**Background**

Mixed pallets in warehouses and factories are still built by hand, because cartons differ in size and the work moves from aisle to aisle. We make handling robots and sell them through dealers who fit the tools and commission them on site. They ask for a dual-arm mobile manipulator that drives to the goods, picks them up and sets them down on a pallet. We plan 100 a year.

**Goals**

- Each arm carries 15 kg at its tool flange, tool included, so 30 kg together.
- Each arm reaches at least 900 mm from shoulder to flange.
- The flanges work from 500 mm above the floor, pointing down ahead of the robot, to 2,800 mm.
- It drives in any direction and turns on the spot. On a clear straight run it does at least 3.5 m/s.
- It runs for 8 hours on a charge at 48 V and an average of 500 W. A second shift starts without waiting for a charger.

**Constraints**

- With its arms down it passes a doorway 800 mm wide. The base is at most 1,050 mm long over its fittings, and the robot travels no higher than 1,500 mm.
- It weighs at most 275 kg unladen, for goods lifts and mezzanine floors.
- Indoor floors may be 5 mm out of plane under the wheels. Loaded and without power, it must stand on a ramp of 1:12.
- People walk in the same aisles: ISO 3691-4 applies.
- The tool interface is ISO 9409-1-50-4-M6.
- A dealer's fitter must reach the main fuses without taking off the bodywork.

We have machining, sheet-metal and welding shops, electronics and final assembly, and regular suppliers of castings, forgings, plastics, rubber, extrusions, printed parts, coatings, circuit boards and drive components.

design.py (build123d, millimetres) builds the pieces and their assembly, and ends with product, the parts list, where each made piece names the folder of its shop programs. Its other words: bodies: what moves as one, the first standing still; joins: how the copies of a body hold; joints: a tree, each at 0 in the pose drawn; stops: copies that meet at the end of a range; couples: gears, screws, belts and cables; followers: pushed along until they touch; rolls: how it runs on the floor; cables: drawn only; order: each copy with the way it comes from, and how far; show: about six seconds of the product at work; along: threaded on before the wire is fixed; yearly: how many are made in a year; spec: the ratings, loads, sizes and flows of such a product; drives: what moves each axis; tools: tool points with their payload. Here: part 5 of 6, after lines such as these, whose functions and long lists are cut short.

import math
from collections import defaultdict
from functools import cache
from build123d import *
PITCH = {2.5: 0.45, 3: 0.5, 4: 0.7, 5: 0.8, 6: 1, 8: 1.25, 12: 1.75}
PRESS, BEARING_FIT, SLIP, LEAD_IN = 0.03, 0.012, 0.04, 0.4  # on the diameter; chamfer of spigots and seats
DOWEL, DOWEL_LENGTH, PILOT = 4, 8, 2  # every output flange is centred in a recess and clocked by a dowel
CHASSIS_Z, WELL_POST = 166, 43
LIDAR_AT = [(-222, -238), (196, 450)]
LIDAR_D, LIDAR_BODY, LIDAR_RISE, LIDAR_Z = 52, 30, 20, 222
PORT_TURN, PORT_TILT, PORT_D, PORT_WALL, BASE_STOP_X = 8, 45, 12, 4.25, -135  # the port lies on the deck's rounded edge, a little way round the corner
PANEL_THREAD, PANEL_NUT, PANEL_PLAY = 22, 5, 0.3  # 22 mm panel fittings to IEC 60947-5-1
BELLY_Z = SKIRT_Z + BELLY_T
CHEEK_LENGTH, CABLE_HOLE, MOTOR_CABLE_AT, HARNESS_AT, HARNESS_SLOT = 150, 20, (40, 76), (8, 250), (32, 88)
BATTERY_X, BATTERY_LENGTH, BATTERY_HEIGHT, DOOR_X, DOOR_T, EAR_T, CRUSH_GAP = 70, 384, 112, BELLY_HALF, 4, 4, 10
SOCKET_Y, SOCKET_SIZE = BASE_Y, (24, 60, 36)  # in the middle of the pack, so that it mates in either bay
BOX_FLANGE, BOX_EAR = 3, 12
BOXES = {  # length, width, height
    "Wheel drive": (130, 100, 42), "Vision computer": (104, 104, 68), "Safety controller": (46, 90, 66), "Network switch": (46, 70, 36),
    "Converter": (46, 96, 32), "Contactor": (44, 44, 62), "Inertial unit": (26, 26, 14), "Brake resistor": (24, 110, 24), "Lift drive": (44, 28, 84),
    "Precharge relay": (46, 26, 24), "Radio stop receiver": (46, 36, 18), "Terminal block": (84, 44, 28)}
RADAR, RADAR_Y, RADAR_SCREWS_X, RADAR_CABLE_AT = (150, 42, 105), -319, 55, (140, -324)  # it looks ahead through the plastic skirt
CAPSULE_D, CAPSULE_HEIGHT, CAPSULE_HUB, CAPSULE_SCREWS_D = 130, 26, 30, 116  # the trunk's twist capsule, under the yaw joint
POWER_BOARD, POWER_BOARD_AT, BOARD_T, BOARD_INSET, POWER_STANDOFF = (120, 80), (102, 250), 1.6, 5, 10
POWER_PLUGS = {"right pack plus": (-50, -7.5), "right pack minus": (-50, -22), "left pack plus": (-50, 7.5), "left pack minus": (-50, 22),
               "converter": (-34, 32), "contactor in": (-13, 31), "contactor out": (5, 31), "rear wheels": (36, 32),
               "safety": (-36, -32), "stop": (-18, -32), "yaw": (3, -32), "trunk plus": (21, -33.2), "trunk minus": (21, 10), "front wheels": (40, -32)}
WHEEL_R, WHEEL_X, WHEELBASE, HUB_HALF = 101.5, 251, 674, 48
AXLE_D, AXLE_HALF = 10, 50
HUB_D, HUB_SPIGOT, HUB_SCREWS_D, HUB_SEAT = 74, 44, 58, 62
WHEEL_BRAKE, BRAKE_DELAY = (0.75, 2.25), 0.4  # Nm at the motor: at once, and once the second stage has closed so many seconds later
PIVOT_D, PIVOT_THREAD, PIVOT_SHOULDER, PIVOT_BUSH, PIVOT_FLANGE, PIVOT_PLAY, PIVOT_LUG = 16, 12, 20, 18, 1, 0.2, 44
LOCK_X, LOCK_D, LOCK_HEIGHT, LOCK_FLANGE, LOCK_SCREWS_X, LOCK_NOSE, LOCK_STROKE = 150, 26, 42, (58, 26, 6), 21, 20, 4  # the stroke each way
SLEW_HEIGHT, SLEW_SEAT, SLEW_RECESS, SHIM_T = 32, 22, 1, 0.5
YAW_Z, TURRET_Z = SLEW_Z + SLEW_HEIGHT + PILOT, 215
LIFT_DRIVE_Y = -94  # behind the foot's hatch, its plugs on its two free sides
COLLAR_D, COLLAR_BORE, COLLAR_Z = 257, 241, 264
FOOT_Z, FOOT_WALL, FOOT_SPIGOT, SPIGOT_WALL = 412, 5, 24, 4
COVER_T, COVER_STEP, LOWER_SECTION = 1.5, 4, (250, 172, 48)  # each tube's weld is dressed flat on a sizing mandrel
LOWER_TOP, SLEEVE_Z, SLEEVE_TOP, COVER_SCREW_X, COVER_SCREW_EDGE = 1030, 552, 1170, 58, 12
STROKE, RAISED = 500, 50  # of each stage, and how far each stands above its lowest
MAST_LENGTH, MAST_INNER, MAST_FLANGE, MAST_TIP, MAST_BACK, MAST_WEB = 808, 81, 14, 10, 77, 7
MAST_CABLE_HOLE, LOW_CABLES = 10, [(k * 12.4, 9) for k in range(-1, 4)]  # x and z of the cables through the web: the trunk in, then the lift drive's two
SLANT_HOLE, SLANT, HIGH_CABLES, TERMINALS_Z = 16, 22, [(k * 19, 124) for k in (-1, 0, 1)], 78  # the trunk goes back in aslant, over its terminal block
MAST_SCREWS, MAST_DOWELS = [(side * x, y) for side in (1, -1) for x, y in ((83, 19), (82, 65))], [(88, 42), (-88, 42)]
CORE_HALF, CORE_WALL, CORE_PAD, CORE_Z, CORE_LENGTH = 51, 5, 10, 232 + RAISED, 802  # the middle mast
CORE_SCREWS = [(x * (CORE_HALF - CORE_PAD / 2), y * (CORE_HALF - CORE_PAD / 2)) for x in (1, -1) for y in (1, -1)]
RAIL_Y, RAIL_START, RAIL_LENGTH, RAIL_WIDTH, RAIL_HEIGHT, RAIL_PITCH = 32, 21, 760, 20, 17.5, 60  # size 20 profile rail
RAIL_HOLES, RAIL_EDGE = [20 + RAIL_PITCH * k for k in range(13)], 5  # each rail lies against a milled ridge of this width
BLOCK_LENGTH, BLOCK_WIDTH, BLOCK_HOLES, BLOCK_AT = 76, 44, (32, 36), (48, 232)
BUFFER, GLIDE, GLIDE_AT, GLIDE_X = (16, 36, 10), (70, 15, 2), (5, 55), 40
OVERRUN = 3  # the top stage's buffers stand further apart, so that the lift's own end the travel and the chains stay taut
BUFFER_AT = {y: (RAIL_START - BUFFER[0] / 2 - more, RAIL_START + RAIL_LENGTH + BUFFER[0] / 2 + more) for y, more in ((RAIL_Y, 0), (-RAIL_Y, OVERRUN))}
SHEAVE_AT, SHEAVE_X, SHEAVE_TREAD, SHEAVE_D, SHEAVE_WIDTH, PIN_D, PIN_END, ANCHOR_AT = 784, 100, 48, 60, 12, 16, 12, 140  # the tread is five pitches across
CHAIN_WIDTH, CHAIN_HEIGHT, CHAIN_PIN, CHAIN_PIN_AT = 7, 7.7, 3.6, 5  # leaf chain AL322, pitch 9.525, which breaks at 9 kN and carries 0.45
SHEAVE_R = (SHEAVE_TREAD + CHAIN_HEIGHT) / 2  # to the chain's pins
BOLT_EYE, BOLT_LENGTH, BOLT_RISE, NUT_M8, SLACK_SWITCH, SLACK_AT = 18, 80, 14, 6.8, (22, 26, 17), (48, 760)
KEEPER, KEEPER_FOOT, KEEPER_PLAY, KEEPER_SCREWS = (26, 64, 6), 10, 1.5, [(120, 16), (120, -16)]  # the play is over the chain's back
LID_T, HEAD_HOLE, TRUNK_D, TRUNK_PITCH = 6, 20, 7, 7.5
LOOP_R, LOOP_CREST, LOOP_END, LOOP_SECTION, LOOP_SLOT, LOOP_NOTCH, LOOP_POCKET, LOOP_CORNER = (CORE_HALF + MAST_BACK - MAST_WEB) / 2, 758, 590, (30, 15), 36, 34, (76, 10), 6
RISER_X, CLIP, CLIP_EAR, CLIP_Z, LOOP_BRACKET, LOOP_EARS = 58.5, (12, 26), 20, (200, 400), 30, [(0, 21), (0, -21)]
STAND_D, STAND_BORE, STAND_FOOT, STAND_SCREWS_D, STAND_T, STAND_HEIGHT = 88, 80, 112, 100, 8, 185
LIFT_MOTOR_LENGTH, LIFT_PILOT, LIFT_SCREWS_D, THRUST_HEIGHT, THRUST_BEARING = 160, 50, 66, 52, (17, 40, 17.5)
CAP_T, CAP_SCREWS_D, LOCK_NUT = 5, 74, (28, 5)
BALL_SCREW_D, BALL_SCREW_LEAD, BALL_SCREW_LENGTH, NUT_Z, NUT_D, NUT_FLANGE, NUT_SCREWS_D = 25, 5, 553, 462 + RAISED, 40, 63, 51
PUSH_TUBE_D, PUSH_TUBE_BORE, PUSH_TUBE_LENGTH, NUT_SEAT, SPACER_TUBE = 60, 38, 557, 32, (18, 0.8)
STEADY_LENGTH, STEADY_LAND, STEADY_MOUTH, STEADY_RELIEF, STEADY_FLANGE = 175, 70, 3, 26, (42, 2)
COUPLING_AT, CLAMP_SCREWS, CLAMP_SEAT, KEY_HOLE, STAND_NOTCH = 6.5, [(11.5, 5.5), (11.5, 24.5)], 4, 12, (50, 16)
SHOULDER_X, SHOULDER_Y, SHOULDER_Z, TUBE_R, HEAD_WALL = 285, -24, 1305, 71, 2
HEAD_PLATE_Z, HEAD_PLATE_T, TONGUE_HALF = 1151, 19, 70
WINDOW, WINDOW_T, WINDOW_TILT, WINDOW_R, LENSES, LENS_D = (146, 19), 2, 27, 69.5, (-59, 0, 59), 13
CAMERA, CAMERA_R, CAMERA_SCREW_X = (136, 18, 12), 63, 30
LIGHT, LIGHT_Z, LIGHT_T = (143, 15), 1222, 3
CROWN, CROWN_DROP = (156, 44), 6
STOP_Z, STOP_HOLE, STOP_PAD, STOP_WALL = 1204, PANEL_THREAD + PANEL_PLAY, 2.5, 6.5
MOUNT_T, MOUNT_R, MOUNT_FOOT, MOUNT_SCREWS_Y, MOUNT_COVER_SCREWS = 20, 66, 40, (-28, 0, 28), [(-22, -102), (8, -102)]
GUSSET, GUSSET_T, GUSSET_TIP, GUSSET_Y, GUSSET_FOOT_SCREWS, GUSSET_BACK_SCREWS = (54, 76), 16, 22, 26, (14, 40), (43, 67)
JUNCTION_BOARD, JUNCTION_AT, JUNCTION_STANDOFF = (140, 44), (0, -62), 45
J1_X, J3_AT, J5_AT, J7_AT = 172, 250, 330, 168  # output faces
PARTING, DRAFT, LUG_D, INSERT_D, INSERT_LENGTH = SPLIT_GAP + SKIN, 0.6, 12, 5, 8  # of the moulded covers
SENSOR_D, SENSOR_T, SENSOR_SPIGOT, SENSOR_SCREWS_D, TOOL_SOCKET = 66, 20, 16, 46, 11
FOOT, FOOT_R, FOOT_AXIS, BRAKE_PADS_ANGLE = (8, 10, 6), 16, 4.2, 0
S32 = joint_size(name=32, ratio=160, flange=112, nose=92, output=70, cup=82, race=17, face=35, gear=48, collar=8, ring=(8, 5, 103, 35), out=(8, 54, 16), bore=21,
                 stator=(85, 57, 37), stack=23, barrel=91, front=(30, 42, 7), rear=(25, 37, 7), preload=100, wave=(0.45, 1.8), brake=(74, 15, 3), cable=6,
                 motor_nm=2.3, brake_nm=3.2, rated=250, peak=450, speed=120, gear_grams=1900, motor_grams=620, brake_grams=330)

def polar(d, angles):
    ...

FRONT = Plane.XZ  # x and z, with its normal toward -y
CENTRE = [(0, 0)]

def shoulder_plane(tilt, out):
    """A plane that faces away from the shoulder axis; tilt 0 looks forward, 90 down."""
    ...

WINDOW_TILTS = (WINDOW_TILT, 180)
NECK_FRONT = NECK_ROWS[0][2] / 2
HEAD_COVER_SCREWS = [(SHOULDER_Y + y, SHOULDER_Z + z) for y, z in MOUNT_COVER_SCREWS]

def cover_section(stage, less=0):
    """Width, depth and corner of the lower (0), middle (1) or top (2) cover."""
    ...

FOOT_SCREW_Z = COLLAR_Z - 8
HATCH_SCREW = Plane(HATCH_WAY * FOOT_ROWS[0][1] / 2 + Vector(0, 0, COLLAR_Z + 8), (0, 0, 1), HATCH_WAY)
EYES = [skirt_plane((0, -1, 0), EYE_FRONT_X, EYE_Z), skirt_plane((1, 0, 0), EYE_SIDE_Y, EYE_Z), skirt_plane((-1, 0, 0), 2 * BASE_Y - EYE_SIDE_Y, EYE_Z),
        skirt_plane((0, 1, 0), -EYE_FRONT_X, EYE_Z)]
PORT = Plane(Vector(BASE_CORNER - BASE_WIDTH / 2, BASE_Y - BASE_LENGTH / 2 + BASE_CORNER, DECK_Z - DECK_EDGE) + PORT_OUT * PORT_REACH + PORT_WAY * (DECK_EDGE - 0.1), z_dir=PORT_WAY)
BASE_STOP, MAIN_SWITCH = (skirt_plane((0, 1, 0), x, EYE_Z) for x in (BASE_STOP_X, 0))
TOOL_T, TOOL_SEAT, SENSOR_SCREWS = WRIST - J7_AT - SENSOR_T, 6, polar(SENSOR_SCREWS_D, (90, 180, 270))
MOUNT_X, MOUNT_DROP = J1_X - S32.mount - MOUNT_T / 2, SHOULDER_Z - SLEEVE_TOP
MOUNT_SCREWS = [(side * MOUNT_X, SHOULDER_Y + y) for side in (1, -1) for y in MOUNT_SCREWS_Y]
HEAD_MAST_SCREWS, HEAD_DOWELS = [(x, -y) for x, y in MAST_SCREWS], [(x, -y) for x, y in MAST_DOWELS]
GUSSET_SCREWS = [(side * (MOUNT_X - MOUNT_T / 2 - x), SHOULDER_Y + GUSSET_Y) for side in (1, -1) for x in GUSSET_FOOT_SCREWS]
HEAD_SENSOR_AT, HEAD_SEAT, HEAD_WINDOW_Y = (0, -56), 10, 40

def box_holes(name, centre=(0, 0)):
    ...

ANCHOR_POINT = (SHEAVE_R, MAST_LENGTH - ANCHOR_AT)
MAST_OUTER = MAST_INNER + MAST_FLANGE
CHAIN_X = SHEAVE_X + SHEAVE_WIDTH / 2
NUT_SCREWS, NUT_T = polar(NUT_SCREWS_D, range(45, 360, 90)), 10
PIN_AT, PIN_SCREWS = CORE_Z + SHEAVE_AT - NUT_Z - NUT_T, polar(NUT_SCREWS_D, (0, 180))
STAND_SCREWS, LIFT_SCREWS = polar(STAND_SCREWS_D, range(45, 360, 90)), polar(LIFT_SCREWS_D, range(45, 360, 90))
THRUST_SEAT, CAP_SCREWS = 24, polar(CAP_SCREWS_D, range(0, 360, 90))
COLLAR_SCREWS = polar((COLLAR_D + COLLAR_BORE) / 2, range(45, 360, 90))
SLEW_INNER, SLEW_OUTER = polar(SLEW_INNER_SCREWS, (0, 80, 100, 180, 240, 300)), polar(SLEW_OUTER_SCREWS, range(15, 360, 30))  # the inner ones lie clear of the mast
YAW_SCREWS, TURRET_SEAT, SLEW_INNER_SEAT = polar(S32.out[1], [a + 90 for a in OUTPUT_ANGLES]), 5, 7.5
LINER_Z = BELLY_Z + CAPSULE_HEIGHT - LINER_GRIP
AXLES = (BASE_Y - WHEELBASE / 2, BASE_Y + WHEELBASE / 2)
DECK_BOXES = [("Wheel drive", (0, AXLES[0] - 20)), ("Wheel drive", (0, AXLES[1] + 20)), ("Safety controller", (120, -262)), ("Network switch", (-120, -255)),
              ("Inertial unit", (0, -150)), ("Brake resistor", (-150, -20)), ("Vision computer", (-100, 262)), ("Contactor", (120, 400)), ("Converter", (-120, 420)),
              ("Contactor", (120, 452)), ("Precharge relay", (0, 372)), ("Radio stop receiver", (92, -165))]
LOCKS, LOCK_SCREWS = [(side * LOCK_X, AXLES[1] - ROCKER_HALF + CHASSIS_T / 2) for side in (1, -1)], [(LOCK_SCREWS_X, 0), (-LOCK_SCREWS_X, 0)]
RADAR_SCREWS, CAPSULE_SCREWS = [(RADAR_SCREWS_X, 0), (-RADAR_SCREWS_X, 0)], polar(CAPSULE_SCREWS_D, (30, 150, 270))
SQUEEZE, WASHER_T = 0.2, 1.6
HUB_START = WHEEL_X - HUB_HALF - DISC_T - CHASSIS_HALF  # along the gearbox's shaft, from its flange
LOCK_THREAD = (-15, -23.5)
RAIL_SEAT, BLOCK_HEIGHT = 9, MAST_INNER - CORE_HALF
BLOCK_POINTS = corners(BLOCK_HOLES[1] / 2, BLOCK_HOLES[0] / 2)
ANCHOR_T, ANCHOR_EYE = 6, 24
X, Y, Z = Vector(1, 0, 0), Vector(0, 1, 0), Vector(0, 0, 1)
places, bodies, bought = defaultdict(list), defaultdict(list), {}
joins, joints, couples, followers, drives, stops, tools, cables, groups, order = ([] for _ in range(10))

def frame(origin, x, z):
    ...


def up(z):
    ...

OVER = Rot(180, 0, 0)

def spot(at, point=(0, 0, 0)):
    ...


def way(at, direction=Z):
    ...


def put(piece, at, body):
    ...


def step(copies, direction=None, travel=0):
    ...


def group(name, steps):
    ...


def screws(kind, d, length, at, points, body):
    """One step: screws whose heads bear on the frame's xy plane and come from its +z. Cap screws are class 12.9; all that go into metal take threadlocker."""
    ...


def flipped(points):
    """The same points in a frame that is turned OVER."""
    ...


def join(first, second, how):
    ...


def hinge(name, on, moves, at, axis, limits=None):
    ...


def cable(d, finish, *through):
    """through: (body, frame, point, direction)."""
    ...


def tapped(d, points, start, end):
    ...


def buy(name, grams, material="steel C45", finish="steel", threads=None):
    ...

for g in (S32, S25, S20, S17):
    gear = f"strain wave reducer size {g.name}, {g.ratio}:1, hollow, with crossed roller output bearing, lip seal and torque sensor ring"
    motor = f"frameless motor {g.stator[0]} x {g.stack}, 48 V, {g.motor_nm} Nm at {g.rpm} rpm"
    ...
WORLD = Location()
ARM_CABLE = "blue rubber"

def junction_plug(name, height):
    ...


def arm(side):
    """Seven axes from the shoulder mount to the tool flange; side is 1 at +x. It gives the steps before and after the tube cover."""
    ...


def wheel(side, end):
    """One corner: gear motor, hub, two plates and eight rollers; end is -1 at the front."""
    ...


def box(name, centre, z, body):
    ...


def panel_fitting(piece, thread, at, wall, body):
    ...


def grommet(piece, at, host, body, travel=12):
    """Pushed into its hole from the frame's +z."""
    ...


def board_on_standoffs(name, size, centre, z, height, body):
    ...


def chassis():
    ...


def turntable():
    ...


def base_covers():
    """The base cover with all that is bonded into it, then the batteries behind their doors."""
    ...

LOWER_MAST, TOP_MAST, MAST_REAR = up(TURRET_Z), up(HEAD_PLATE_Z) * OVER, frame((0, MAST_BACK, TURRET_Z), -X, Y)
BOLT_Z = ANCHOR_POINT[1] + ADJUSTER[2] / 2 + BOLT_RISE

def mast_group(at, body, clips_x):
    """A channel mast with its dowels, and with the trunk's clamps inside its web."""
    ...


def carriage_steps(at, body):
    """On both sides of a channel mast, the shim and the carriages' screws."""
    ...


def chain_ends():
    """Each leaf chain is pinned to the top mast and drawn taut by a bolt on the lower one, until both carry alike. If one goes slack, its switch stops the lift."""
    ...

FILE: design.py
def column():
    """Three masts: the screw lifts the core, and the chains over the core lift the top mast as far again."""
    top, plate, liner = up(TURRET_Z), put("Turret plate", up(YAW_Z), "turret"), put("Trunk liner", up(LINER_Z), "turret")
    lower, terminals = mast_group(LOWER_MAST, "turret", 0), MAST_REAR * Pos(0, TERMINALS_Z)
    join(liner, plate, "glue")
    turret = group("turret", [
        step(plate), step(lower, Z, 20), screws("Cap", 8, 25, up(TURRET_Z - 8) * OVER, flipped(MAST_SCREWS), "turret"),
        step(put("Collar", top, "turret"), Z, MAST_LENGTH + 10), screws("Cap", 4, 25, up(YAW_Z - PILOT) * OVER, COLLAR_SCREWS, "turret")])
    face, bearing = TURRET_Z + STAND_HEIGHT - STAND_T, TURRET_Z + STAND_HEIGHT + THRUST_HEIGHT + 0.5
    motor, spindle = put("Lift motor", up(face), "turret"), put("Lift motor rotor", up(face), "lift screw")
    coupler, housing = put("Coupling", up(face + COUPLING_AT), "lift screw"), put("Thrust housing", up(face + STAND_T), "turret")
    thrust = [put(f"Thrust bearing {side}", up(bearing - THRUST_BEARING[2]), body) for side, body in (("inner", "lift screw"), ("outer", "turret"))]
    lead, nut = put("Ball screw", up(bearing), "lift screw"), put("Ball nut", up(NUT_Z), "core")
    tube, steady = put("Push tube", up(NUT_Z + NUT_T), "core"), put("Screw steady", up(NUT_Z + NUT_T + PUSH_TUBE_LENGTH), "core")
    screw_group = group("ball screw", [
        step([lead, nut]), step(tube, Z, 520), screws("Button", 5, 20, up(NUT_Z) * OVER, NUT_SCREWS, "core"), step(put("Bearing cap", up(bearing), "turret"), -Z, 50),
        step(thrust, -Z, 50), step(put("Lock nut", up(bearing - THRUST_BEARING[2]), "lift screw"), -Z, 25)])
    drive = group("lift drive", [
        step(put("Motor stand", top, "turret")), step([motor, spindle], -Z, 220), step(coupler, Z, 30),
        screws("Cap", 3, 12, up(face + COUPLING_AT) * FRONT.offset(CLAMP_SEAT).location, CLAMP_SCREWS, "lift screw"), step(housing, Z, 50),
        screws("Cap", 5, 40, up(face + STAND_T + THRUST_SEAT), LIFT_SCREWS, "turret")])
    core, pin = put("Core mast", up(CORE_Z), "core"), put("Sheave pin", frame((0, 0, CORE_Z + SHEAVE_AT), Y, X), "core")
    for first, second, how in ((coupler, spindle, "clamp"), (coupler, lead, "clamp"), (thrust[0], lead, "press"), (thrust[1], housing, "press")):
        join(first, second, how)
    core_steps, sheaves, blocks, buffers = [step(core)], [], {}, {}
    for side in (1, -1):
        wall = frame((side * CORE_HALF, 0, CORE_Z), Z, X * side)
        for y, body, mast in ((RAIL_Y, "turret", LOWER_MAST), (-RAIL_Y, "head", TOP_MAST)):
            line = wall * Pos(0, -side * y)
            blocks[body] = [put("Carriage", line * Pos(spot(mast, (0, 0, MAST_LENGTH - at))[2] - CORE_Z, 0), body) for at in BLOCK_AT]
            buffers[body] = [put("Buffer", line * Pos(at, 0), "core") for at in BUFFER_AT[y]]
            core_steps += [step(put("Profile rail", line * Pos(RAIL_START, 0), "core"), X * side, 20), screws("Cap", 5, 16, line * Pos(RAIL_START, 0, RAIL_SEAT), [(x, 0) for x in RAIL_HOLES], "core"),
                           step(blocks[body], Z if body == "turret" else -Z, 400), step(buffers[body], X * side, 12), screws("Cap", 8, 20, line * up(BUFFER[2]), [(at, 0) for at in BUFFER_AT[y]], "core")]
        at, name = frame((side * SHEAVE_X, 0, CORE_Z + SHEAVE_AT), Z, X * side), f"{'right' if side > 0 else 'left'} sheave"
        sheaves += [step(put("Sheave spacer", at * up(CORE_HALF - SHEAVE_X), "core"), X * side, 70), step([put("Sheave race", at, "core"), put("Sheave", at, name)], X * side, 20),
                    step(put("Sheave washer", at * up(SHEAVE_WIDTH), "core"), X * side, 10), screws("Button", 6, 12, at * up(SHEAVE_WIDTH + WASHER_T), CENTRE, "core")]
        hinge(name, "core", name, spot(at), X)
        x, z = side * CHAIN_X, CORE_Z + SHEAVE_AT
        cable(CHAIN_HEIGHT, "blackened steel", ("turret", LOWER_MAST, (x, SHEAVE_R, BOLT_Z + BOLT_EYE - CHAIN_PIN_AT), Z), ("core", WORLD, (x, SHEAVE_R, z), Z), ("core", WORLD, (x, 0, z + SHEAVE_R), -Y),
              ("core", WORLD, (x, -SHEAVE_R, z), -Z), ("head", TOP_MAST, (x, SHEAVE_R, ANCHOR_POINT[1] - ANCHOR_EYE + CHAIN_PIN_AT), Z))
    core_steps += [step(mast_group(TOP_MAST, "head", RISER_X), -Y, 80), *carriage_steps(TOP_MAST, "head")]
    travel = {name: [-RAISED - more, STROKE - RAISED + more] for name, more in (("lift", 0), ("top stage", OVERRUN))}
    joints.extend({"name": name, "type": "slide", "on": on, "moves": moves, "at": [0, 0, CORE_Z], "axis": [0, 0, 1], "range": travel[name]} for name, on, moves in (("lift", "turret", "core"), ("top stage", "core", "head")))
    hinge("lift screw", "turret", "lift screw", (0, 0, bearing), Z)
    couples.extend([{"follows": "lift screw", "drive": "lift", "ratio": -360 / BALL_SCREW_LEAD, "between": [lead, nut], "unit": True},
                    {"follows": "top stage", "drive": "lift", "ratio": 1, "cable": True}])
    drives.append({"joint": "lift", "by": [motor, spindle], "rated": 3600, "peak": 9000, "speed": 250, "brake": True})
    stops.extend({"joint": name, "at": at, "between": [blocks[body][b], buffers[body][k]]} for name, body, ends in (("lift", "turret", (1, 0)), ("top stage", "head", (0, 1))) for b, (at, k) in enumerate(zip(travel[name], ends)))
    return [
        step(turret, Z, 30), screws("Cap", 8, 16, up(YAW_Z + TURRET_SEAT), YAW_SCREWS, "turret"), screws("Cap", 8, 25, up(YAW_Z + SLEW_INNER_SEAT), SLEW_INNER, "turret"),
        step(put("Terminal block", terminals, "turret"), Y, 20), screws("Cap", 4, 10, terminals * up(BOX_FLANGE), box_holes("Terminal block"), "turret"),
        step(liner, Z, TURRET_Z - LINER_Z + 10), *box("Lift drive", (0, LIFT_DRIVE_Y), TURRET_Z, "turret"), step(drive, Z, MAST_LENGTH + 10), screws("Cap", 5, 20, up(TURRET_Z + STAND_T), STAND_SCREWS, "turret"),
        step(screw_group, Z, 640), screws("Button", 5, 16, up(bearing + CAP_T), CAP_SCREWS, "turret"), step(steady, Z, STEADY_LENGTH + 10),
        step(group("core mast", core_steps), Z, 820), step(pin, X, 240),
        step([put("Set screw", Pos(*p, CORE_Z + SHEAVE_AT + (PIN_D - SLIP) / 2 + 6), "core") for p in PIN_SCREWS], Z, 10),
        *carriage_steps(LOWER_MAST, "turret"), *column_foot(), *chain_ends(), *sheaves]


def cover_screws(z, stage, body):
    depth, length = cover_section(stage)[1], 12 if stage else 8
    steps = [screws("Button", 5, length, frame((0, end * depth / 2, z), X, Y * end), [(COVER_SCREW_X, 0), (-COVER_SCREW_X, 0)], body) for end in (-1, 1)]
    bought[f"Button screw M5x{length}"]["finish"] = "stainless steel"
    return steps


def glide_strips(stage, cover, body):
    """Inside a moving cover and clear of the welds, they keep it off the one that it slides over; their pile gives by half."""
    width, depth, _ = cover_section(stage, COVER_T)
    z = SLEEVE_Z + GLIDE_AT[stage - 1] + GLIDE[1] / 2
    seats = [(out, out * width / 2) for out in (X, -X)] + [(out, out * depth / 2 + X * x) for out in (Y, -Y) for x in (GLIDE_X, -GLIDE_X)]
    strips = [put("Glide strip", frame(point + Z * z, Z.cross(out), -out), body) for out, point in seats]
    joins.extend([strip, cover, "glue"] for strip in strips)
    return step(strips, -Z, 80)


def column_foot():
    """It goes over the masts before the sheaves and the chains."""
    steps = [step(put("Column foot", WORLD, "turret")), step(put("Foot hatch", WORLD, "turret"), -Y, 40), screws("Button", 3, 8, HATCH_SCREW.location, CENTRE, "turret")]
    return [step(group("foot", steps), Z, 920), screws("Button", 3, 16, frame((0, COLLAR_D / 2, FOOT_SCREW_Z), X, Y), CENTRE, "turret")]


def column_covers():
    lid, middle = put("Mast lid", up(CORE_Z + CORE_LENGTH), "core"), put("Middle cover", up(SLEEVE_Z), "core")
    join(lid, middle, "weld")  # TIG, in stitches
    sleeve_cover, keepers = put("Column sleeve", up(SLEEVE_Z), "head"), [up(CORE_Z + CORE_LENGTH + LID_T) * Rot(0, 0, turn) for turn in (0, 180)]
    return [
        step(put("Lower cover", up(FOOT_Z), "turret"), Z, 760), *cover_screws(FOOT_Z + COVER_SCREW_EDGE, 0, "turret"),
        step(group("middle cover", [step(middle), step(lid, Z, 10), glide_strips(1, middle, "core")]), Z, 620), screws("Button", 5, 16, up(CORE_Z + CORE_LENGTH + LID_T), CORE_SCREWS, "core"),
        step([put("Chain keeper", at, "core") for at in keepers], Z, 10), *(screws("Button", 4, 12, at * up(KEEPER[2]), KEEPER_SCREWS, "core") for at in keepers),
        step(group("sleeve", [step(sleeve_cover), glide_strips(2, sleeve_cover, "head")]), Z, 620)]


def head():
    head_plate, inner = put("Head plate", up(HEAD_PLATE_Z), "head"), MOUNT_X - MOUNT_T / 2
    plate = group("head plate", [
        step(head_plate), grommet("Cable grip", Pos(RISER_X, -LOOP_R, SLEEVE_TOP), head_plate, "head", HEAD_PLATE_T + 3),
        step([put("Shoulder mount", frame((side * MOUNT_X - MOUNT_T / 2, SHOULDER_Y, SHOULDER_Z), Y, X), "head") for side in (1, -1)], Z, 20),
        step([put("Shoulder gusset", frame((side * inner, SHOULDER_Y + GUSSET_Y - side * GUSSET_T / 2, SLEEVE_TOP), X * -side, Y * side), "head") for side in (1, -1)], Z, 80),
        screws("Cap", 8, 25, up(SLEEVE_TOP - HEAD_SEAT) * OVER, flipped(MOUNT_SCREWS + GUSSET_SCREWS), "head"),
        *(screws("Cap", 8, 35, frame((side * (inner + MOUNT_T), SHOULDER_Y + GUSSET_Y, SLEEVE_TOP), Z, X * side), [(z, 0) for z in GUSSET_BACK_SCREWS], "head") for side in (1, -1))])
    steps = [step(plate, Z, 40), screws("Cap", 8, 25, up(HEAD_PLATE_Z + HEAD_SEAT), HEAD_MAST_SCREWS, "head"), *box("Inertial unit", HEAD_SENSOR_AT, SLEEVE_TOP, "head"),
             *board_on_standoffs("Junction board", JUNCTION_BOARD, JUNCTION_AT, SLEEVE_TOP, JUNCTION_STANDOFF, "head")]
    for side, hand in ((1, "right"), (-1, "left")):
        first, last = arm(side)
        seat = frame((side * (J1_X - S32.mount + 3), 0, 0), Z, X * side)
        steps += [*first, step(put(f"Tube cover {hand}", WORLD, "head"), X * side, 110), screws("Button", 4, 12, seat, [(z, -side * y) for y, z in HEAD_COVER_SCREWS], "head"), *last]
    cover = put("Head cover", WORLD, "head")
    inside = [step(cover)]
    for tilt in WINDOW_TILTS:
        at = shoulder_plane(tilt, 0).location
        window = put("Camera window", at * up(WINDOW_R - WINDOW_T), "head")
        join(window, cover, "glue")
        inside += [step(put("Stereo camera", at * up(CAMERA_R), "head"), way(at, -Z), 20), screws("Button", 3, 8, at * up(CAMERA_R + 2), [(CAMERA_SCREW_X, 0), (-CAMERA_SCREW_X, 0)], "head"), step(window, way(at), 10)]
    for piece, at in (("Light strip", frame((0, LIGHT_T - NECK_FRONT, LIGHT_Z), X, -Y)), ("Crown panel", Pos(0, SHOULDER_Y, SHOULDER_Z + TUBE_R - CROWN_DROP))):
        join(fitting := put(piece, at, "head"), cover, "glue")
        inside.append(step(fitting, way(at), 40))
    inside += panel_fitting("Stop button", PANEL_THREAD, frame((0, NECK_FRONT + STOP_PAD, STOP_Z), X, Y), STOP_WALL, "head")
    return [*steps, step(group("head cover", inside), Z, 240), *cover_screws(SLEEVE_TOP - COVER_SCREW_EDGE, 2, "head")]


order += chassis() + turntable()
rolling = []
for side in (1, -1):
    for end in (-1, 1):
        tyres, steps = wheel(side, end)
        rolling.append(tyres)
        order += steps
for name, centre in DECK_BOXES:
    order += box(name, centre, CHASSIS_Z, "base")
order += board_on_standoffs("Power board", POWER_BOARD, POWER_BOARD_AT, CHASSIS_Z, POWER_STANDOFF, "base")
order += base_covers() + column() + column_covers() + head()


# Supply: two 48 V 2.1 kWh packs, 80 A each, which the main switch enables, through their sockets to studs on the power board, which fuses each branch.
#   48 V drives: power board, two contactors in series, then both wheel drives and the trunk (fuses of 40 A) and the yaw (20 A). The precharge relay fills the bus first.
#   With the rated load at full speed a wheel drive draws 20 A, the lift 12 A and an arm 9 A. The computer holds an arm to 25 A, a branch to 30 A (60 A for a second) and the sum to 80 A.
#   24 V 10 A and 12 V 10 A: the converter, ahead of the contactors, for safety controller, radar, coils, axle locks, wheel brakes and lamp; computer, switch, lidars, cameras and inertial unit.
# Wheel motors, their brakes and encoders: one hybrid cable each from the wheel drive above them. The braking resistor hangs on the front wheel drive.
# Yaw: its own drive board takes 48 V from the power board by one lead, and fieldbus and torque-off channels by the other.
# Lift motor, brake, encoder and slack switches: the lift drive on the turret, on a 30 A branch of the terminal block behind the lower mast. It makes the 24 V for brake and switches itself.
# Trunk: two cables of 10 mm2, and one with a CAN pair for each arm and one for lift and head, two camera pairs, the head's stop circuit and both torque-off channels.
#   It runs from two studs on the power board through the twist capsule, the lined yaw bore, the terminal block and the energy chain to two studs on the junction board.
# Arms: from a 30 A fuse on the junction board a hybrid cable runs from drive board to drive board, with 2.5 mm2 as far as J5, 0.75 mm2 behind its 10 A fuse,
#   and from the last board, which ends the bus with 120 ohm, through a 3 A fuse to force sensor and tool socket.
#   Its lengths are soldered into the boards and plugged to each other in the knuckles: XT60 as far as J5, XT30 beyond, each with a four-pole signal plug beside it.
#   Each drive board feeds its motor (orange) and its brake (red, 24 V by pulsing), reads its torque ring (white) and carries the read heads of both encoder rings.
# Stereo cameras, the head's inertial unit (on the head's bus) and its stop button plug into the junction board.
#   Each pin-out there has a plug of its own: JST XH for the cameras, JST ZH for the inertial unit, JST PH for the arms' signals, Hirose DF11 for the stop button.
# Stop: both buttons, and the receiver of the radio stop that the attendant wears, go to the safety controller. It brakes under control, then drops both torque-off channels,
#   each of which cuts the gate drivers' supply, and both contactors, whose mirror contacts it reads; all brakes close.
# People: the radar's two outputs go to the safety controller. It permits more than 0.3 m/s only ahead, and only while the radar's field for that speed is clear (ISO 3691-4).
#   At 4 m/s the field is 8.3 m: 0.2 s to respond, 4 m to stop, and a person who walks toward it at 1.6 m/s. Backward, sideways and on the spot it stays under 0.3 m/s.
# Tipping: the safety controller reads lift, yaw, arm angles and torque rings, and holds these limits. The figures are for 30 kg of load, with the rollers on their inner ends.
#   Column down and load ahead in bent arms: 4 m/s, 2 m/s2 and the yaw's full speed; it would tip at 5.1 m/s2.
#   Raised, turned or reaching: 0.3 m/s, 0.3 m/s2, yaw 30 degrees a second, and 300 Nm to the side (30 kg at 0.7 m, 17 kg on stretched arms); ahead the whole load at full reach.
#   At full height it would then tip at 1.15 m/s2, or in a dead stop from 0.35 m/s.
#   The axle locks are open only while it drives with the column down. Shut, all four wheels hold 570 Nm to the side against the permitted 360, and none lifts.
# Wheel brakes: on a loss of supply the first stage gives 1.0 m/s2, under the raised pose's tipping limit, and stops 0.3 m/s before the second closes.
#   Both stages give 800 N or 2.9 m/s2: from 4 m/s it stops in 3.7 m, and it stands on a ramp of 1:12 with 3.6 times the force that it needs.
# Rescue: the key, held in its third position, opens the wheel brakes and gives the joints 2 A through the precharge relay and channel A alone.
#   No motor can turn then, and a joint lets its brake slip while its torque ring feels a hand's push.
def wire(d, finish, *points, body="base"):
    cable(d, finish, *((body, WORLD, point, direction) for point, direction in points))


def power_plug(name, height=16):
    x, y = POWER_PLUGS[name]
    return POWER_BOARD_AT[0] + x, POWER_BOARD_AT[1] + y, CHASSIS_Z + POWER_STANDOFF + BOARD_T + height


TRUNK = list(zip(("grey rubber", "black rubber", "red rubber"), polar(8.4, (150, 270, 30)), ("trunk signals", "trunk minus", "trunk plus")))  # with where each lies in the liner
TERMINALS = [TERMINALS_Z + side * BOXES["Terminal block"][1] / 2 for side in (-1, 1)]  # the cables enter its lower and its upper face, and its clamps are worked from behind


def cable_to_terminals(x, z):
    """Out through the mast's web and up into the terminal block."""
    r, level = 3 * TRUNK_D, TURRET_Z + z
    return [((x, MAST_BACK - MAST_WEB, level), Y), ((x, MAST_BACK, level), Y), ((x, MAST_BACK + r, level + r), Z), ((x, MAST_BACK + r, TURRET_Z + TERMINALS[0]), Z)]

def base_harness():
    power, signal, (hole_x, hole_y) = "red rubber", "grey rubber", HARNESS_AT
    floor, low, middle, high = BELLY_Z + 7, CHASSIS_Z + 14, CHASSIS_Z + 28, CHASSIS_Z + 50
    for side, hand in ((1, "right"), (-1, "left")):
        for apart, pole, finish in ((5, "plus", power), (-5, "minus", "black rubber")):
            x, y = side * (BATTERY_X - SOCKET_SIZE[0] / 2) + apart, hole_y - side * 30
            wire(8, finish, ((x, SOCKET_Y + SOCKET_SIZE[1] / 2, BELLY_Z + 22), Y), *[((apart - 40, y - 60, BELLY_Z + 22), (0.4, 1, 0))] * (side < 0), ((hole_x + apart, y, CHASSIS_Z - 40), Z),
                 ((hole_x + apart, y, CHASSIS_Z - 2), Z), (power_plug(f"{hand} pack {pole}", 12), X))
    level, mouth = YAW_Z - S32.board_z - BOARD_T - FOOT_AXIS, FOOT_R + FOOT[0]
    wire(6, ARM_CABLE, ((0, -mouth, level), -Y), ((-20, -mouth - 20, level), -X), ((-40, -mouth, level), Y), ((-40, 20, level), Y), ((hole_x - 5, hole_y - 60, level), Y), ((hole_x - 5, hole_y - 12, level + 48), Z), ((hole_x - 5, hole_y - 12, low), Z),
         ((45, hole_y - 12, high), X), (power_plug("yaw"), (1, -0.6, -0.8)))
    wire(4, signal, ((mouth, 0, level), X), ((mouth + 16, 16, level), Y), ((hole_x + 5, hole_y - 60, level), Y), ((hole_x + 5, hole_y - 12, level + 48), Z),  # the yaw's fieldbus and torque off
         ((hole_x + 5, hole_y - 12, low), Z), ((35, 200, middle + 8), (0.6, -1, 0)), ((130, 135, middle + 8), (0.6, -1, 0)), ((146, 60, middle + 8), -Y), ((146, -100, middle + 8), -Y), ((116, -217, middle + 8), -Y))
    for n, ((finish, (x, y), name), end) in enumerate(zip(TRUNK, LOW_CABLES)):  # to the twist capsule's rim, and on from its hub
        aside, r = (n - 1) * TRUNK_PITCH, 3 * TRUNK_D + 1
        source = [(power_plug(name, 8), (-1, 0.3 * (name == "trunk plus"), 0.5)), ((45 + aside, hole_y + 4, high - aside), -X)] if n else [((-48, hole_y + 4, high + 6), X)]
        wire(TRUNK_D, finish, *source, ((hole_x + aside, hole_y + 4, low), -Z), ((hole_x + aside, hole_y + 4, floor + 40), -Z), ((hole_x + aside, hole_y - 36, floor), -Y), ((aside, CAPSULE_D / 2, floor), -Y))
        level = TURRET_Z + end[1]
        wire(TRUNK_D, finish, ((x, y, LINER_Z - 2), Z), ((x, y, level - r), Z), ((aside, y + r, level), Y), *cable_to_terminals(*end), body="turret")
    x, y = RADAR_CABLE_AT
    wire(5, "yellow rubber", ((RADAR[0] / 2, y, WHEEL_R + 20), X), ((x - 24, y, WHEEL_R + 20), X), ((x, y, WHEEL_R + 44), Z), ((x, y, CHASSIS_Z), Z), ((x, y + 17, CHASSIS_Z + 17), Y))
    (x, y), coil = LOCKS[0], CHASSIS_Z + LOCK_HEIGHT - 6  # the valves of the axle locks
    wire(3, "yellow rubber", ((x, y - LOCK_D / 2, coil), -Y), ((x + 34, 280, coil), -Y), ((x + 36, 100, coil + 4), -Y), ((x + 34, -100, coil + 4), -Y), ((122, -217, coil + 6), -Y))
    wire(3, "yellow rubber", ((-x, y - LOCK_D / 2, coil), -Y), ((-x - 24, 315, coil), -Y), ((-x - 36, -100, coil + 4), -Y), ((-120, -199, high + 6), X), ((60, -202, high + 6), X), ((97, -228, high + 6), X))
    wire(8, power, (power_plug("contactor in", 12), Y), ((110, 378, middle), Y))
    wire(8, power, ((120, 422, middle), Y), ((120, 430, middle), Y))
    wire(8, power, ((142, 445, middle), X), ((168, 419, middle), -Y), ((168, 356, middle), -Y), (power_plug("contactor out", 12), -Y))
    for x, stud_name in ((-8, "contactor in"), (8, "contactor out")):  # the precharge relay
        wire(3, power, ((x, 359, low), -Y), ((40, 316 + x / 2, low + 8), X), (power_plug(stud_name, 8), -Y))
    wire(8, power, (power_plug("rear wheels"), (-0.3, 1, 0.4)), ((100, 335, high), (-1, 1, 0)), ((58, AXLES[1] - 30, middle), Y))
    wire(8, power, (power_plug("front wheels"), -Y), ((142, 0, middle), -Y), ((135, -130, middle), (-0.3, -1, 0)), ((58, AXLES[0] + 30, middle), -Y))
    wire(5, power, (power_plug("converter", 10), Y), ((35, 328, low), -X), ((-80, 328, low), -X), ((-110, 372, low), Y))
    wire(5, signal, (power_plug("safety", 8), -Y), ((110, 180, low), (1, -0.7, 0)), ((160, 80, low), -Y), ((160, -100, low), -Y), ((134, -217, low), -Y))
    wire(5, signal, ((-130, 372, low), -Y), ((-130, 314, low), -Y))
    wire(5, signal, ((-140, 210, low), -Y), ((-180, 60, low), -Y), ((-180, -100, low), -Y), ((-134, -220, low), -Y))
    wire(5, power, ((-150, -75, low), -Y), ((-130, -150, low), (1, -1, 0)), ((-58, AXLES[0] + 30, low), -Y))
    wire(3, signal, ((0, -163, low - 6), -Y), ((-20, -200, low - 6), -X), ((-90, -200, low - 6), -X), ((-106, -220, low - 6), -Y))
    for y, x in ((400, 174), (462, 178)):  # each contactor's coil and mirror contact
        wire(3, "yellow rubber", ((x - 38, -217, middle), Y), ((x - 4, -100, middle), Y), ((x, y - 60, low), Y), ((142, y, low), -X))
    wire(3, "yellow rubber", ((98, 384, low), -X), ((23, 378, low), -X))  # on to the precharge relay
    wire(4, "yellow rubber", ((106, -183, low - 4), -Y), ((106, -217, low - 4), -Y))  # the radio stop
    wire(4, power, ((-143, 390, low + 8), -X), ((-170, 362, middle), -Y), ((-180, -100, middle + 4), -Y), ((-120, -205, high), X), ((60, -208, high), X), ((97, -235, high), X))  # 24 V to the safety controller
    wire(4, signal, ((97, -280, middle), -X), ((65, -280, middle), -X))  # torque off and fieldbus: safety controller, front drive, rear drive, computer
    wire(4, signal, ((65, -250, middle + 6), X), ((85, -205, middle + 8), Y), ((150, -60, middle + 8), Y), ((152, 150, middle + 8), Y), ((172, 260, high), Y), ((130, 350, high), -X), ((84, 385, middle + 12), Y),
         ((65, 410, middle + 6), -X))
    wire(4, signal, ((-58, 314, middle), Y), ((-58, AXLES[1] - 30, middle), Y))
    wire(4, "yellow rubber", ((-48, hole_y, high + 6), (1, -1, 0)), ((60, 192, middle - 6), (1, -0.4, 0)), ((166, 80, middle - 6), -Y), ((165, -100, middle - 6), -Y),
         ((126, -217, middle - 6), -Y))  # the trunk's stop circuit and torque-off channels, from its plug
    wire(3, "yellow rubber", (MAIN_SWITCH.origin - MAIN_SWITCH.z_dir * 20 + Z * 4, -Y), ((40, 340, high + 10), (1, -0.6, 0)), ((178, 240, high), -Y), ((182, 100, middle + 4), -Y), ((180, -100, middle + 4), -Y),
         ((132, -217, middle + 8), -Y))  # the key's rescue position
    for side in (1, -1):  # a pole of the main switch for each pack
        x = 1 + side * 2
        wire(3, signal, (MAIN_SWITCH.origin - MAIN_SWITCH.z_dir * 20 + X * x, -Y), ((x, 300, high - 2), -Y), ((x, hole_y + 17, low), -Z), ((x, hole_y + 17, CHASSIS_Z - 26), -Z),
             ((side * 40, 180, BELLY_Z + 66), (side * 0.4, -1, 0)), ((side * (BATTERY_X - SOCKET_SIZE[0] / 2), SOCKET_Y + 15, BELLY_Z + SOCKET_SIZE[2]), -Z))
    (x, y), height = LIDAR_AT[0], LIDAR_Z + 5
    wire(4, signal, ((x + LIDAR_D / 2, y, height), X), ((-150, y, height), X), ((-126, y, CHASSIS_Z + 36), -Z))
    x, y = LIDAR_AT[1]
    wire(4, signal, ((x - LIDAR_D / 2, y, height), -X), ((140, y, height + 6), -X), ((100, y, height + 6), -X), ((40, 370, height), -Y), ((-48, 300, height - 8), -X))
    ends = [((-120, -280, CHASSIS_Z + 36), -Z), ((-48, 225, height - 8), -X), ((-152, 280, height - 8), X), ((-70, 314, height - 8), -Y)]
    ways = [[((-126, -305, height - 3), (0.2, 1, 0))], [((215, -100, height), Y), ((205, 100, height), Y), ((100, 205, height), -X)], [], [((112, 478, height + 6), -X), ((80, 474, height + 4), -X), ((-70, 420, height - 8), -Y)]]
    for eye, between, end in zip(EYES, ways, ends):
        wire(3, signal, (eye.origin - eye.z_dir * 20, -eye.z_dir), *between, end)
    for apart in (1, -1):  # a lead for each channel of the stop button, and for each pole of the lamp
        shift = Vector(2, 2, 0) * apart
        wire(3, "yellow rubber", (BASE_STOP.origin - BASE_STOP.z_dir * 34 + X * 3 * apart, -Y), (shift + (-90, 380, height - 12), (1, -1, 0)), (shift + (20, 330, height), (1, -0.5, 0)),
             (shift + (80, 250, height), -Y), (X * 2 * apart + power_plug("stop", 8), -Z))
        wire(2, signal, (PORT.origin - PORT.z_dir * 16 + shift, -PORT.z_dir), (shift + (-140, -334, middle), X), (shift + (110, -334, middle), X), ((130 - 2 * apart, -307, middle), Y))


def column_harness():
    level, side_x, slanted = TURRET_Z + LOW_CABLES[0][1], BOXES["Lift drive"][0] / 2, X.rotate(Axis.Z, 210)
    wire(7, "orange rubber", ((18, 10, level), -Y), ((18, -20, level), -Y), ((7, -40, level), slanted), ((-45, -64, level + 3), slanted), ((-34, LIFT_DRIVE_Y - 9, level + 14), X),
         ((-side_x, LIFT_DRIVE_Y - 9, level + 14), X), body="turret")
    for (x, z), d, finish, r, y, rise in zip(LOW_CABLES[3:], (7, 4), ("red rubber", "grey rubber"), (62, 68), (LIFT_DRIVE_Y + 2, LIFT_DRIVE_Y - 6), (10, 22)):  # the lift drive's supply and signals, round the motor's stand
        wire(d, finish, *((point, -direction) for point, direction in reversed(cable_to_terminals(x, z))), ((r - 16, r - 22, level), (0.7, -0.7, 0)), ((r, 0, level), -Y), ((r, y + 26, level), -Y),
             ((r - 26, y, level + rise), -X), ((side_x, y, level + rise), -X), body="turret")
    for side in (1, -1):
        x, y = side * (MAST_OUTER + 4), SLACK_AT[0] + SLACK_SWITCH[1] / 2
        wire(3, "yellow rubber", ((x, y, TURRET_Z + SLACK_AT[1]), Y), ((x, y + 9, TURRET_Z + SLACK_AT[1] - 9), -Z), ((x, y + 2, FOOT_Z - 26), -Z), ((side * 93, 71, 362), (-side * 0.5, 0.6, -0.6)),
             ((side * 80, MAST_BACK + 4, 350), (-side, 0.3, -0.5)), ((side * 36, MAST_BACK + 11, TURRET_Z + TERMINALS[1]), -Z), body="turret")
    crest, board, web = CORE_Z + LOOP_CREST, SLEEVE_TOP + JUNCTION_STANDOFF, MAST_BACK - MAST_WEB / 2 + 0.75
    slant = (-Y).rotate(Axis.X, -SLANT)
    reach = (web - LOOP_R) * -slant.Y / (1 - slant.Z)  # along the mast, of each of the two bends
    for n, ((finish, _, name), (x, z), (u, v)) in enumerate(zip(TRUNK, HIGH_CABLES, polar(8.4, (30, 270, 150)))):
        aside, end = (n - 1) * TRUNK_PITCH, LOOP_END + LOOP_BRACKET
        plug = junction_plug(name, 12 if n else 8)
        over = [((plug[0] + 4 * n - 4, -18, board - 21), (0.4 - 0.4 * n, 1, 0)), ((plug[0], 4, board + 1), Z), (plug, (0, -1, -1.3))] if n else [((38, -14, board + 11), Z), (plug, -Z)]
        cable(TRUNK_D, finish, ("turret", LOWER_MAST, (x, 2 * web - LOOP_R, TERMINALS[1]), Z), ("turret", LOWER_MAST, (x, 2 * web - LOOP_R, z - reach), Z), ("turret", LOWER_MAST, (x, web, z), slant),
              ("turret", LOWER_MAST, (x, LOOP_R, z + reach), Z), ("turret", LOWER_MAST, (aside, LOOP_R, CLIP_Z[0] - CLIP[0]), Z), ("turret", LOWER_MAST, (aside, LOOP_R, end), Z),
              ("core", WORLD, (aside, LOOP_R, crest), Z), ("core", WORLD, (aside, 0, crest + LOOP_R), -Y), ("core", WORLD, (aside, -LOOP_R, crest), -Z),
              ("head", TOP_MAST, (aside, LOOP_R, end), Z), ("head", TOP_MAST, (RISER_X / 2, LOOP_R, end + RISER_X / 2 - aside), X), ("head", TOP_MAST, (RISER_X - aside, LOOP_R, end), -Z),
              ("head", TOP_MAST, (RISER_X - aside, LOOP_R, CLIP_Z[0] - CLIP[0]), -Z), ("head", WORLD, (RISER_X + u, v - LOOP_R, HEAD_PLATE_Z), Z), ("head", WORLD, (RISER_X + u, v - LOOP_R, SLEEVE_TOP + 2), Z),
              ("head", WORLD, (40 - aside, -40, board - 21), (-0.7, 0.7, 0.1)), *(("head", WORLD, point, direction) for point, direction in over))
    for tilt, name in zip(WINDOW_TILTS, ("front camera", "rear camera")):
        plane, plug = shoulder_plane(tilt, CAMERA_R - CAMERA[2]), junction_plug(name, 8)
        wire(3, "grey rubber", (plane.origin + X * plug[0], -plane.z_dir), ((plug[0], plug[1] + 9, SHOULDER_Z - 45), -Z), (plug, -Z), body="head")
    for x in (2, -2):
        wire(3, "yellow rubber", ((x, NECK_FRONT + STOP_PAD - 34, STOP_Z), -Y), (X * x + junction_plug("stop", 8), -Y), body="head")
    wire(3, "grey rubber", ((0, HEAD_SENSOR_AT[1] + BOXES["Inertial unit"][1] / 2, SLEEVE_TOP + 8), Y), ((-30, -6, board - 6), Z), (junction_plug("inertial unit", 7), -Y), body="head")


base_harness()
column_harness()

GEAR_MOTOR = f"planetary gearbox 9:1 with servo motor 48 V 1 kW, encoder and two-stage spring-applied stopping brake 24 V, {WHEEL_BRAKE[0]} Nm at once and {WHEEL_BRAKE[1]} Nm after {BRAKE_DELAY} s"
AXLE_LOCK = "hydraulic axle lock 5 kN, stroke 8, with sprung plunger, its own oil and a monitored 24 V seat valve that shuts without current"
CAPSULE = "flat-cable twist capsule 130 x 26, 200 degrees each way, two poles of 50 A and 18 signal ways"
LIFT_MOTOR = "servo motor 48 V 1 kW, 3.2 Nm at 3000 rpm, with brake 24 V and absolute encoder"
BALL_SCREW, RAIL = "ball screw 25 x 5 with flanged nut", "profile rail guide size 20, 760 long, with two preloaded carriages"
ROLLER, SHEAVE, SLEWING = "mecanum roller 40 x 96, polyurethane 90 A on needle bearings, with axle", "leaf chain sheave 48 with needle bearing", "crossed roller slewing ring 165 x 240 x 32"
THRUST = "double-row angular contact ball bearing 3203, 17 x 40 x 17.5"
SENSOR = "six-axis force and torque sensor 66 x 20, 48 V, with feed-through to an M8 tool socket, 3 A and fieldbus"
ALUMINIUM, BLACK = "aluminium 6061-T6", "black plastic"


def stud(d, length):
    return [{"male": True, "d": d, "pitch": PITCH[d], "from": [0, 0, 0], "to": [0, 0, -length]}]


def panel_thread(male, d, length):
    return [{"male": male, "d": d, "pitch": 1, "from": [0, 0, 0], "to": [0, 0, -length]}]


def spacer(d, height):
    return buy(f"hexagon standoff M{d} x {height}, male and female", d * d * height / 50, "brass C360", "nickel", stud(d, 6) + tapped(d, CENTRE, height, height - 2.4 * d))


bought |= {
    "Dowel": {"bought": f"ISO2338 {DOWEL}x{DOWEL_LENGTH}"}, "Insert M4": {"bought": f"INSERT M4x{INSERT_LENGTH}"},
    "Lead foot": buy("made-up lead with a moulded foot and tinned ends, four power and four signal cores", 2, "PA6", BLACK),
    "Link plug": buy("XT60 plug pair 30 A and latched four-pole signal pair of 3 mm pitch, mated, on an adhesive pad", 10, "PA6", "yellow plastic"),
    "Small link plug": buy("XT30 plug pair 15 A and four-pole signal pair of 1.25 mm pitch, mated, on an adhesive pad", 3, "PA6", "yellow plastic"),
    "Thermal foil": buy("heat-conducting insulating foil 0.1, die-cut", 0.2, "PET", "orange plastic"),
    "Pivot bush": buy("flanged dry bush 16 x 18 x 11", 6, "phosphor bronze", "bronze"), "Pivot screw": buy("shoulder screw ISO 7379, 16 x 20, M12", 80, finish="blackened steel", threads=stud(PIVOT_THREAD, 18)),
    "Pivot shim": buy("pack of shim rings DIN 988, 16 x 22, in steps of 0.1", 4), "Axle lock": buy(AXLE_LOCK, 230, finish="zinc steel"), "Lock plunger": buy(AXLE_LOCK, 70, finish="chrome"),
    "Twist capsule": buy(CAPSULE, 560, "PA6-GF30", BLACK, tapped(4, CAPSULE_SCREWS, 0, 10)), "Capsule hub": buy(CAPSULE, 40, "PA6-GF30", BLACK),
    "Safety radar": buy("safety radar for person detection, PL d, range 9 m, 100 degrees wide, two switching outputs, 24 V 3 W", 480, "PA6-GF30", "yellow plastic", tapped(4, RADAR_SCREWS, 0, 10)),
    "Force sensor": buy(SENSOR, 256, ALUMINIUM, "aluminium", tapped(5, SENSOR_SCREWS, SENSOR_T, SENSOR_T - 8)), "Tool socket": buy(SENSOR, 2, "PA6-GF30", BLACK),
    "Wheel gearbox": buy(GEAR_MOTOR, 1900), "Wheel motor": buy(GEAR_MOTOR, 2850, finish="black paint"), "Wheel motor rotor": buy(GEAR_MOTOR, 700),
    "Wheel shaft": buy(GEAR_MOTOR, 950, threads=tapped(8, CENTRE, HUB_START + HUB_SEAT - 1, HUB_START + HUB_SEAT - 23)),
    "Wheel key": buy("parallel key DIN 6885 B 8 x 7 x 40", 17), "Hub washer": buy("shaft end washer 8.4 x 32 x 3", 17),
    "Roller": buy(ROLLER, 150, "TPU", "black rubber"),
    "Roller axle": buy(ROLLER, 60, threads=tapped(6, CENTRE, AXLE_HALF, AXLE_HALF - 12) + tapped(6, CENTRE, -AXLE_HALF, 12 - AXLE_HALF)),
    "Slewing ring outer": buy(SLEWING, 2900), "Slewing ring inner": buy(SLEWING, 2500, threads=tapped(8, SLEW_INNER, SLEW_HEIGHT, SLEW_HEIGHT - 18)),
    "Lift motor": buy(LIFT_MOTOR, 3000, finish="black paint", threads=tapped(5, LIFT_SCREWS, 0, -12)), "Lift motor rotor": buy(LIFT_MOTOR, 950),
    "Coupling": buy("clamping bellows coupling 32 x 30, 16 to 16, 10 Nm", 40, ALUMINIUM, "aluminium",
                    [{"male": False, "d": 3, "pitch": PITCH[3], "from": [x, 0.6, z], "to": [x, 10, z]} for x, z in CLAMP_SCREWS]),
    "Thrust bearing inner": buy(THRUST, 35), "Thrust bearing outer": buy(THRUST, 60),
    "Lock nut": buy("self-locking bearing nut KM3, M17 x 1", 13, threads=panel_thread(False, THRUST_BEARING[0], LOCK_NUT[1])),
    "Ball screw": buy(BALL_SCREW, 2000, threads=[{"male": True, "d": THRUST_BEARING[0], "pitch": 1, "from": [0, 0, LOCK_THREAD[0]], "to": [0, 0, LOCK_THREAD[1]]}]),
    "Ball nut": buy(BALL_SCREW, 350), "Profile rail": buy(RAIL, 1680),
    "Carriage": buy(RAIL, 300, threads=tapped(5, BLOCK_POINTS, BLOCK_HEIGHT, BLOCK_HEIGHT - 8)),
    "Buffer": buy("end buffer 16 x 36 x 10, polyurethane bonded on a steel core", 28, finish="black rubber"),
    "Set screw": {"bought": "ISO4026 M5x6"}, **dict.fromkeys(("Sheave washer", "Cover washer"), buy("large washer ISO 7093, 6.4 x 18 x 1.6", 3, finish="zinc steel")),
    "Glide strip": buy("self-adhesive soft felt strip 70 x 15 x 2", 0.5, "felt", BLACK),
    **{f"Grommet {hole}": buy(f"push-in rubber grommet for a hole of {hole}", hole / 10, "rubber EPDM", "black rubber") for hole in (MAST_CABLE_HOLE, SLANT_HOLE, CABLE_HOLE)},
    "Cable grip": buy("strain-relief bush for three cables of 7", 2, "rubber EPDM", "black rubber"), "Edge trim": buy("edge protector strip, 220 long", 7, "rubber EPDM", "black rubber"),
    "Trunk clip": buy("clamp for three cables of 7, M4", 4, "PA6", BLACK), "Energy chain end": buy("end bracket with strain relief, and half of a 0.9 m energy chain 30 x 15, radius 60", 90, "PA6-GF30", BLACK),
    "Lead sleeve": buy("insulating sleeve 3 x 2, 4.5 long", 0.02, "PVC", "white plastic"),
    "Sheave": buy(SHEAVE, 140), "Sheave race": buy(SHEAVE, 20), "Chain anchor": buy("anchor for leaf chain AL322, M8", 45),
    "Anchor bolt": buy("anchor bolt for leaf chain AL322, M8 x 80", 45, threads=stud(8, BOLT_LENGTH)), "Nut M8": {"bought": "ISO4032 M8"},
    "Slack switch": buy("plunger limit switch, 24 V", 25, "PA6-GF30", BLACK),
    "Battery": buy("lithium battery pack 48 V 2.1 kWh 80 A for hot swap in parallel, with protection board, current-limiting switch, enable input, fuse, precharge and thermistor", 15000, "ABS", BLACK),
    "Battery socket": buy("blind-mate battery socket 48 V, two poles of 100 A and enable pins", 70, "PA6-GF30", BLACK, tapped(4, [(0, 20), (0, -20)], 0, 10)),
    "Thumb screw": buy("knurled thumb screw M6 x 16", 13, finish="blackened steel", threads=stud(6, 16)),
    "Cover post": buy("rubber-tipped spacer post 14 x 85 with M6 stud", 35, ALUMINIUM, "black paint", stud(6, 8)),
    "Standoff M3x10": spacer(3, POWER_STANDOFF), "Standoff M3x45": spacer(3, JUNCTION_STANDOFF), "Standoff M6x43": spacer(6, WELL_POST),
    "Wheel drive": buy("two-axis servo drive 48 V 2 x 30 A (60 A peak) with safe torque off", 800, ALUMINIUM, "aluminium"),
    "Lift drive": buy("servo drive 48 V 30 A (60 A peak) with safe torque off, its own 24 V 1 A for brake and limit switches, and plugs on both sides", 220, ALUMINIUM, "aluminium"),
    "Terminal block": buy("push-in terminal block, two poles of 16 mm2 76 A with a branch fused at 30 A, and 22 signal poles", 130, "PA6", "grey plastic"),
    "Vision computer": buy("vision and real-time computer 12 V 60 W with fan", 1100, ALUMINIUM, "black paint"),
    "Safety controller": buy("two-channel safety controller with safe speed and position limits, 24 V 5 W", 330, "PC-ABS", "yellow plastic"), "Network switch": buy("network switch with radio 12 V 6 W", 170, ALUMINIUM, "black paint"),
    "Converter": buy("DC converter 48 V to 24 V 10 A and 12 V 10 A", 330, ALUMINIUM, "aluminium"), "Contactor": buy("safety contactor 48 V 150 A with mirror contact, coil 24 V", 400, "PA6-GF30", BLACK),
    "Precharge relay": buy("solid-state precharge relay 48 V, limited to 2 A", 60, "PA6-GF30", BLACK), "Radio stop receiver": buy("two-channel receiver of a radio emergency stop, 24 V 2 W", 60, "PC-ABS", "yellow plastic"),
    "Inertial unit": buy("inertial measuring unit 12 V 1 W", 25, ALUMINIUM, "orange paint"), "Brake resistor": buy("braking resistor 2 ohm 200 W", 190, ALUMINIUM, "aluminium"),
    "Lidar": buy("dome lidar 360 degrees, 12 V 7 W", 200, "PC", "#101012 plastic", tapped(3, polar(36, (90, 270)), 0, 7)),
    "Base camera": buy("wide-angle bullet camera 14 mm, 12 V 1 W", 12, ALUMINIUM, "#101012 plastic"),
    "Stereo camera": buy("stereo depth and colour camera 12 V 3 W", 75, ALUMINIUM, "#2a2c30 plastic", tapped(3, [(CAMERA_SCREW_X, 0), (-CAMERA_SCREW_X, 0)], 0, -8)),
    "Stop button": buy("emergency stop button 22 mm, two channels, 24 V", 50, "PA6", "red plastic", panel_thread(True, PANEL_THREAD, 14)),
    "Main switch": buy("key switch 22 mm, three poles, three positions, the last with spring return, 60 V 1 A", 40, "PA6", BLACK, panel_thread(True, PANEL_THREAD, 14)),
    "Status lamp": buy("panel lamp 12 mm, 24 V", 6, "PC", "#303234 plastic", panel_thread(True, PORT_D, 14)),
    **{f"Panel nut M{d}": buy(f"panel nut M{d} x 1", d / 10, "PA6-GF30", BLACK, panel_thread(False, d, PANEL_NUT)) for d in (PORT_D, PANEL_THREAD)}}

LIME, GREY = "#c9d244 plastic", "#4a4b4c paint"
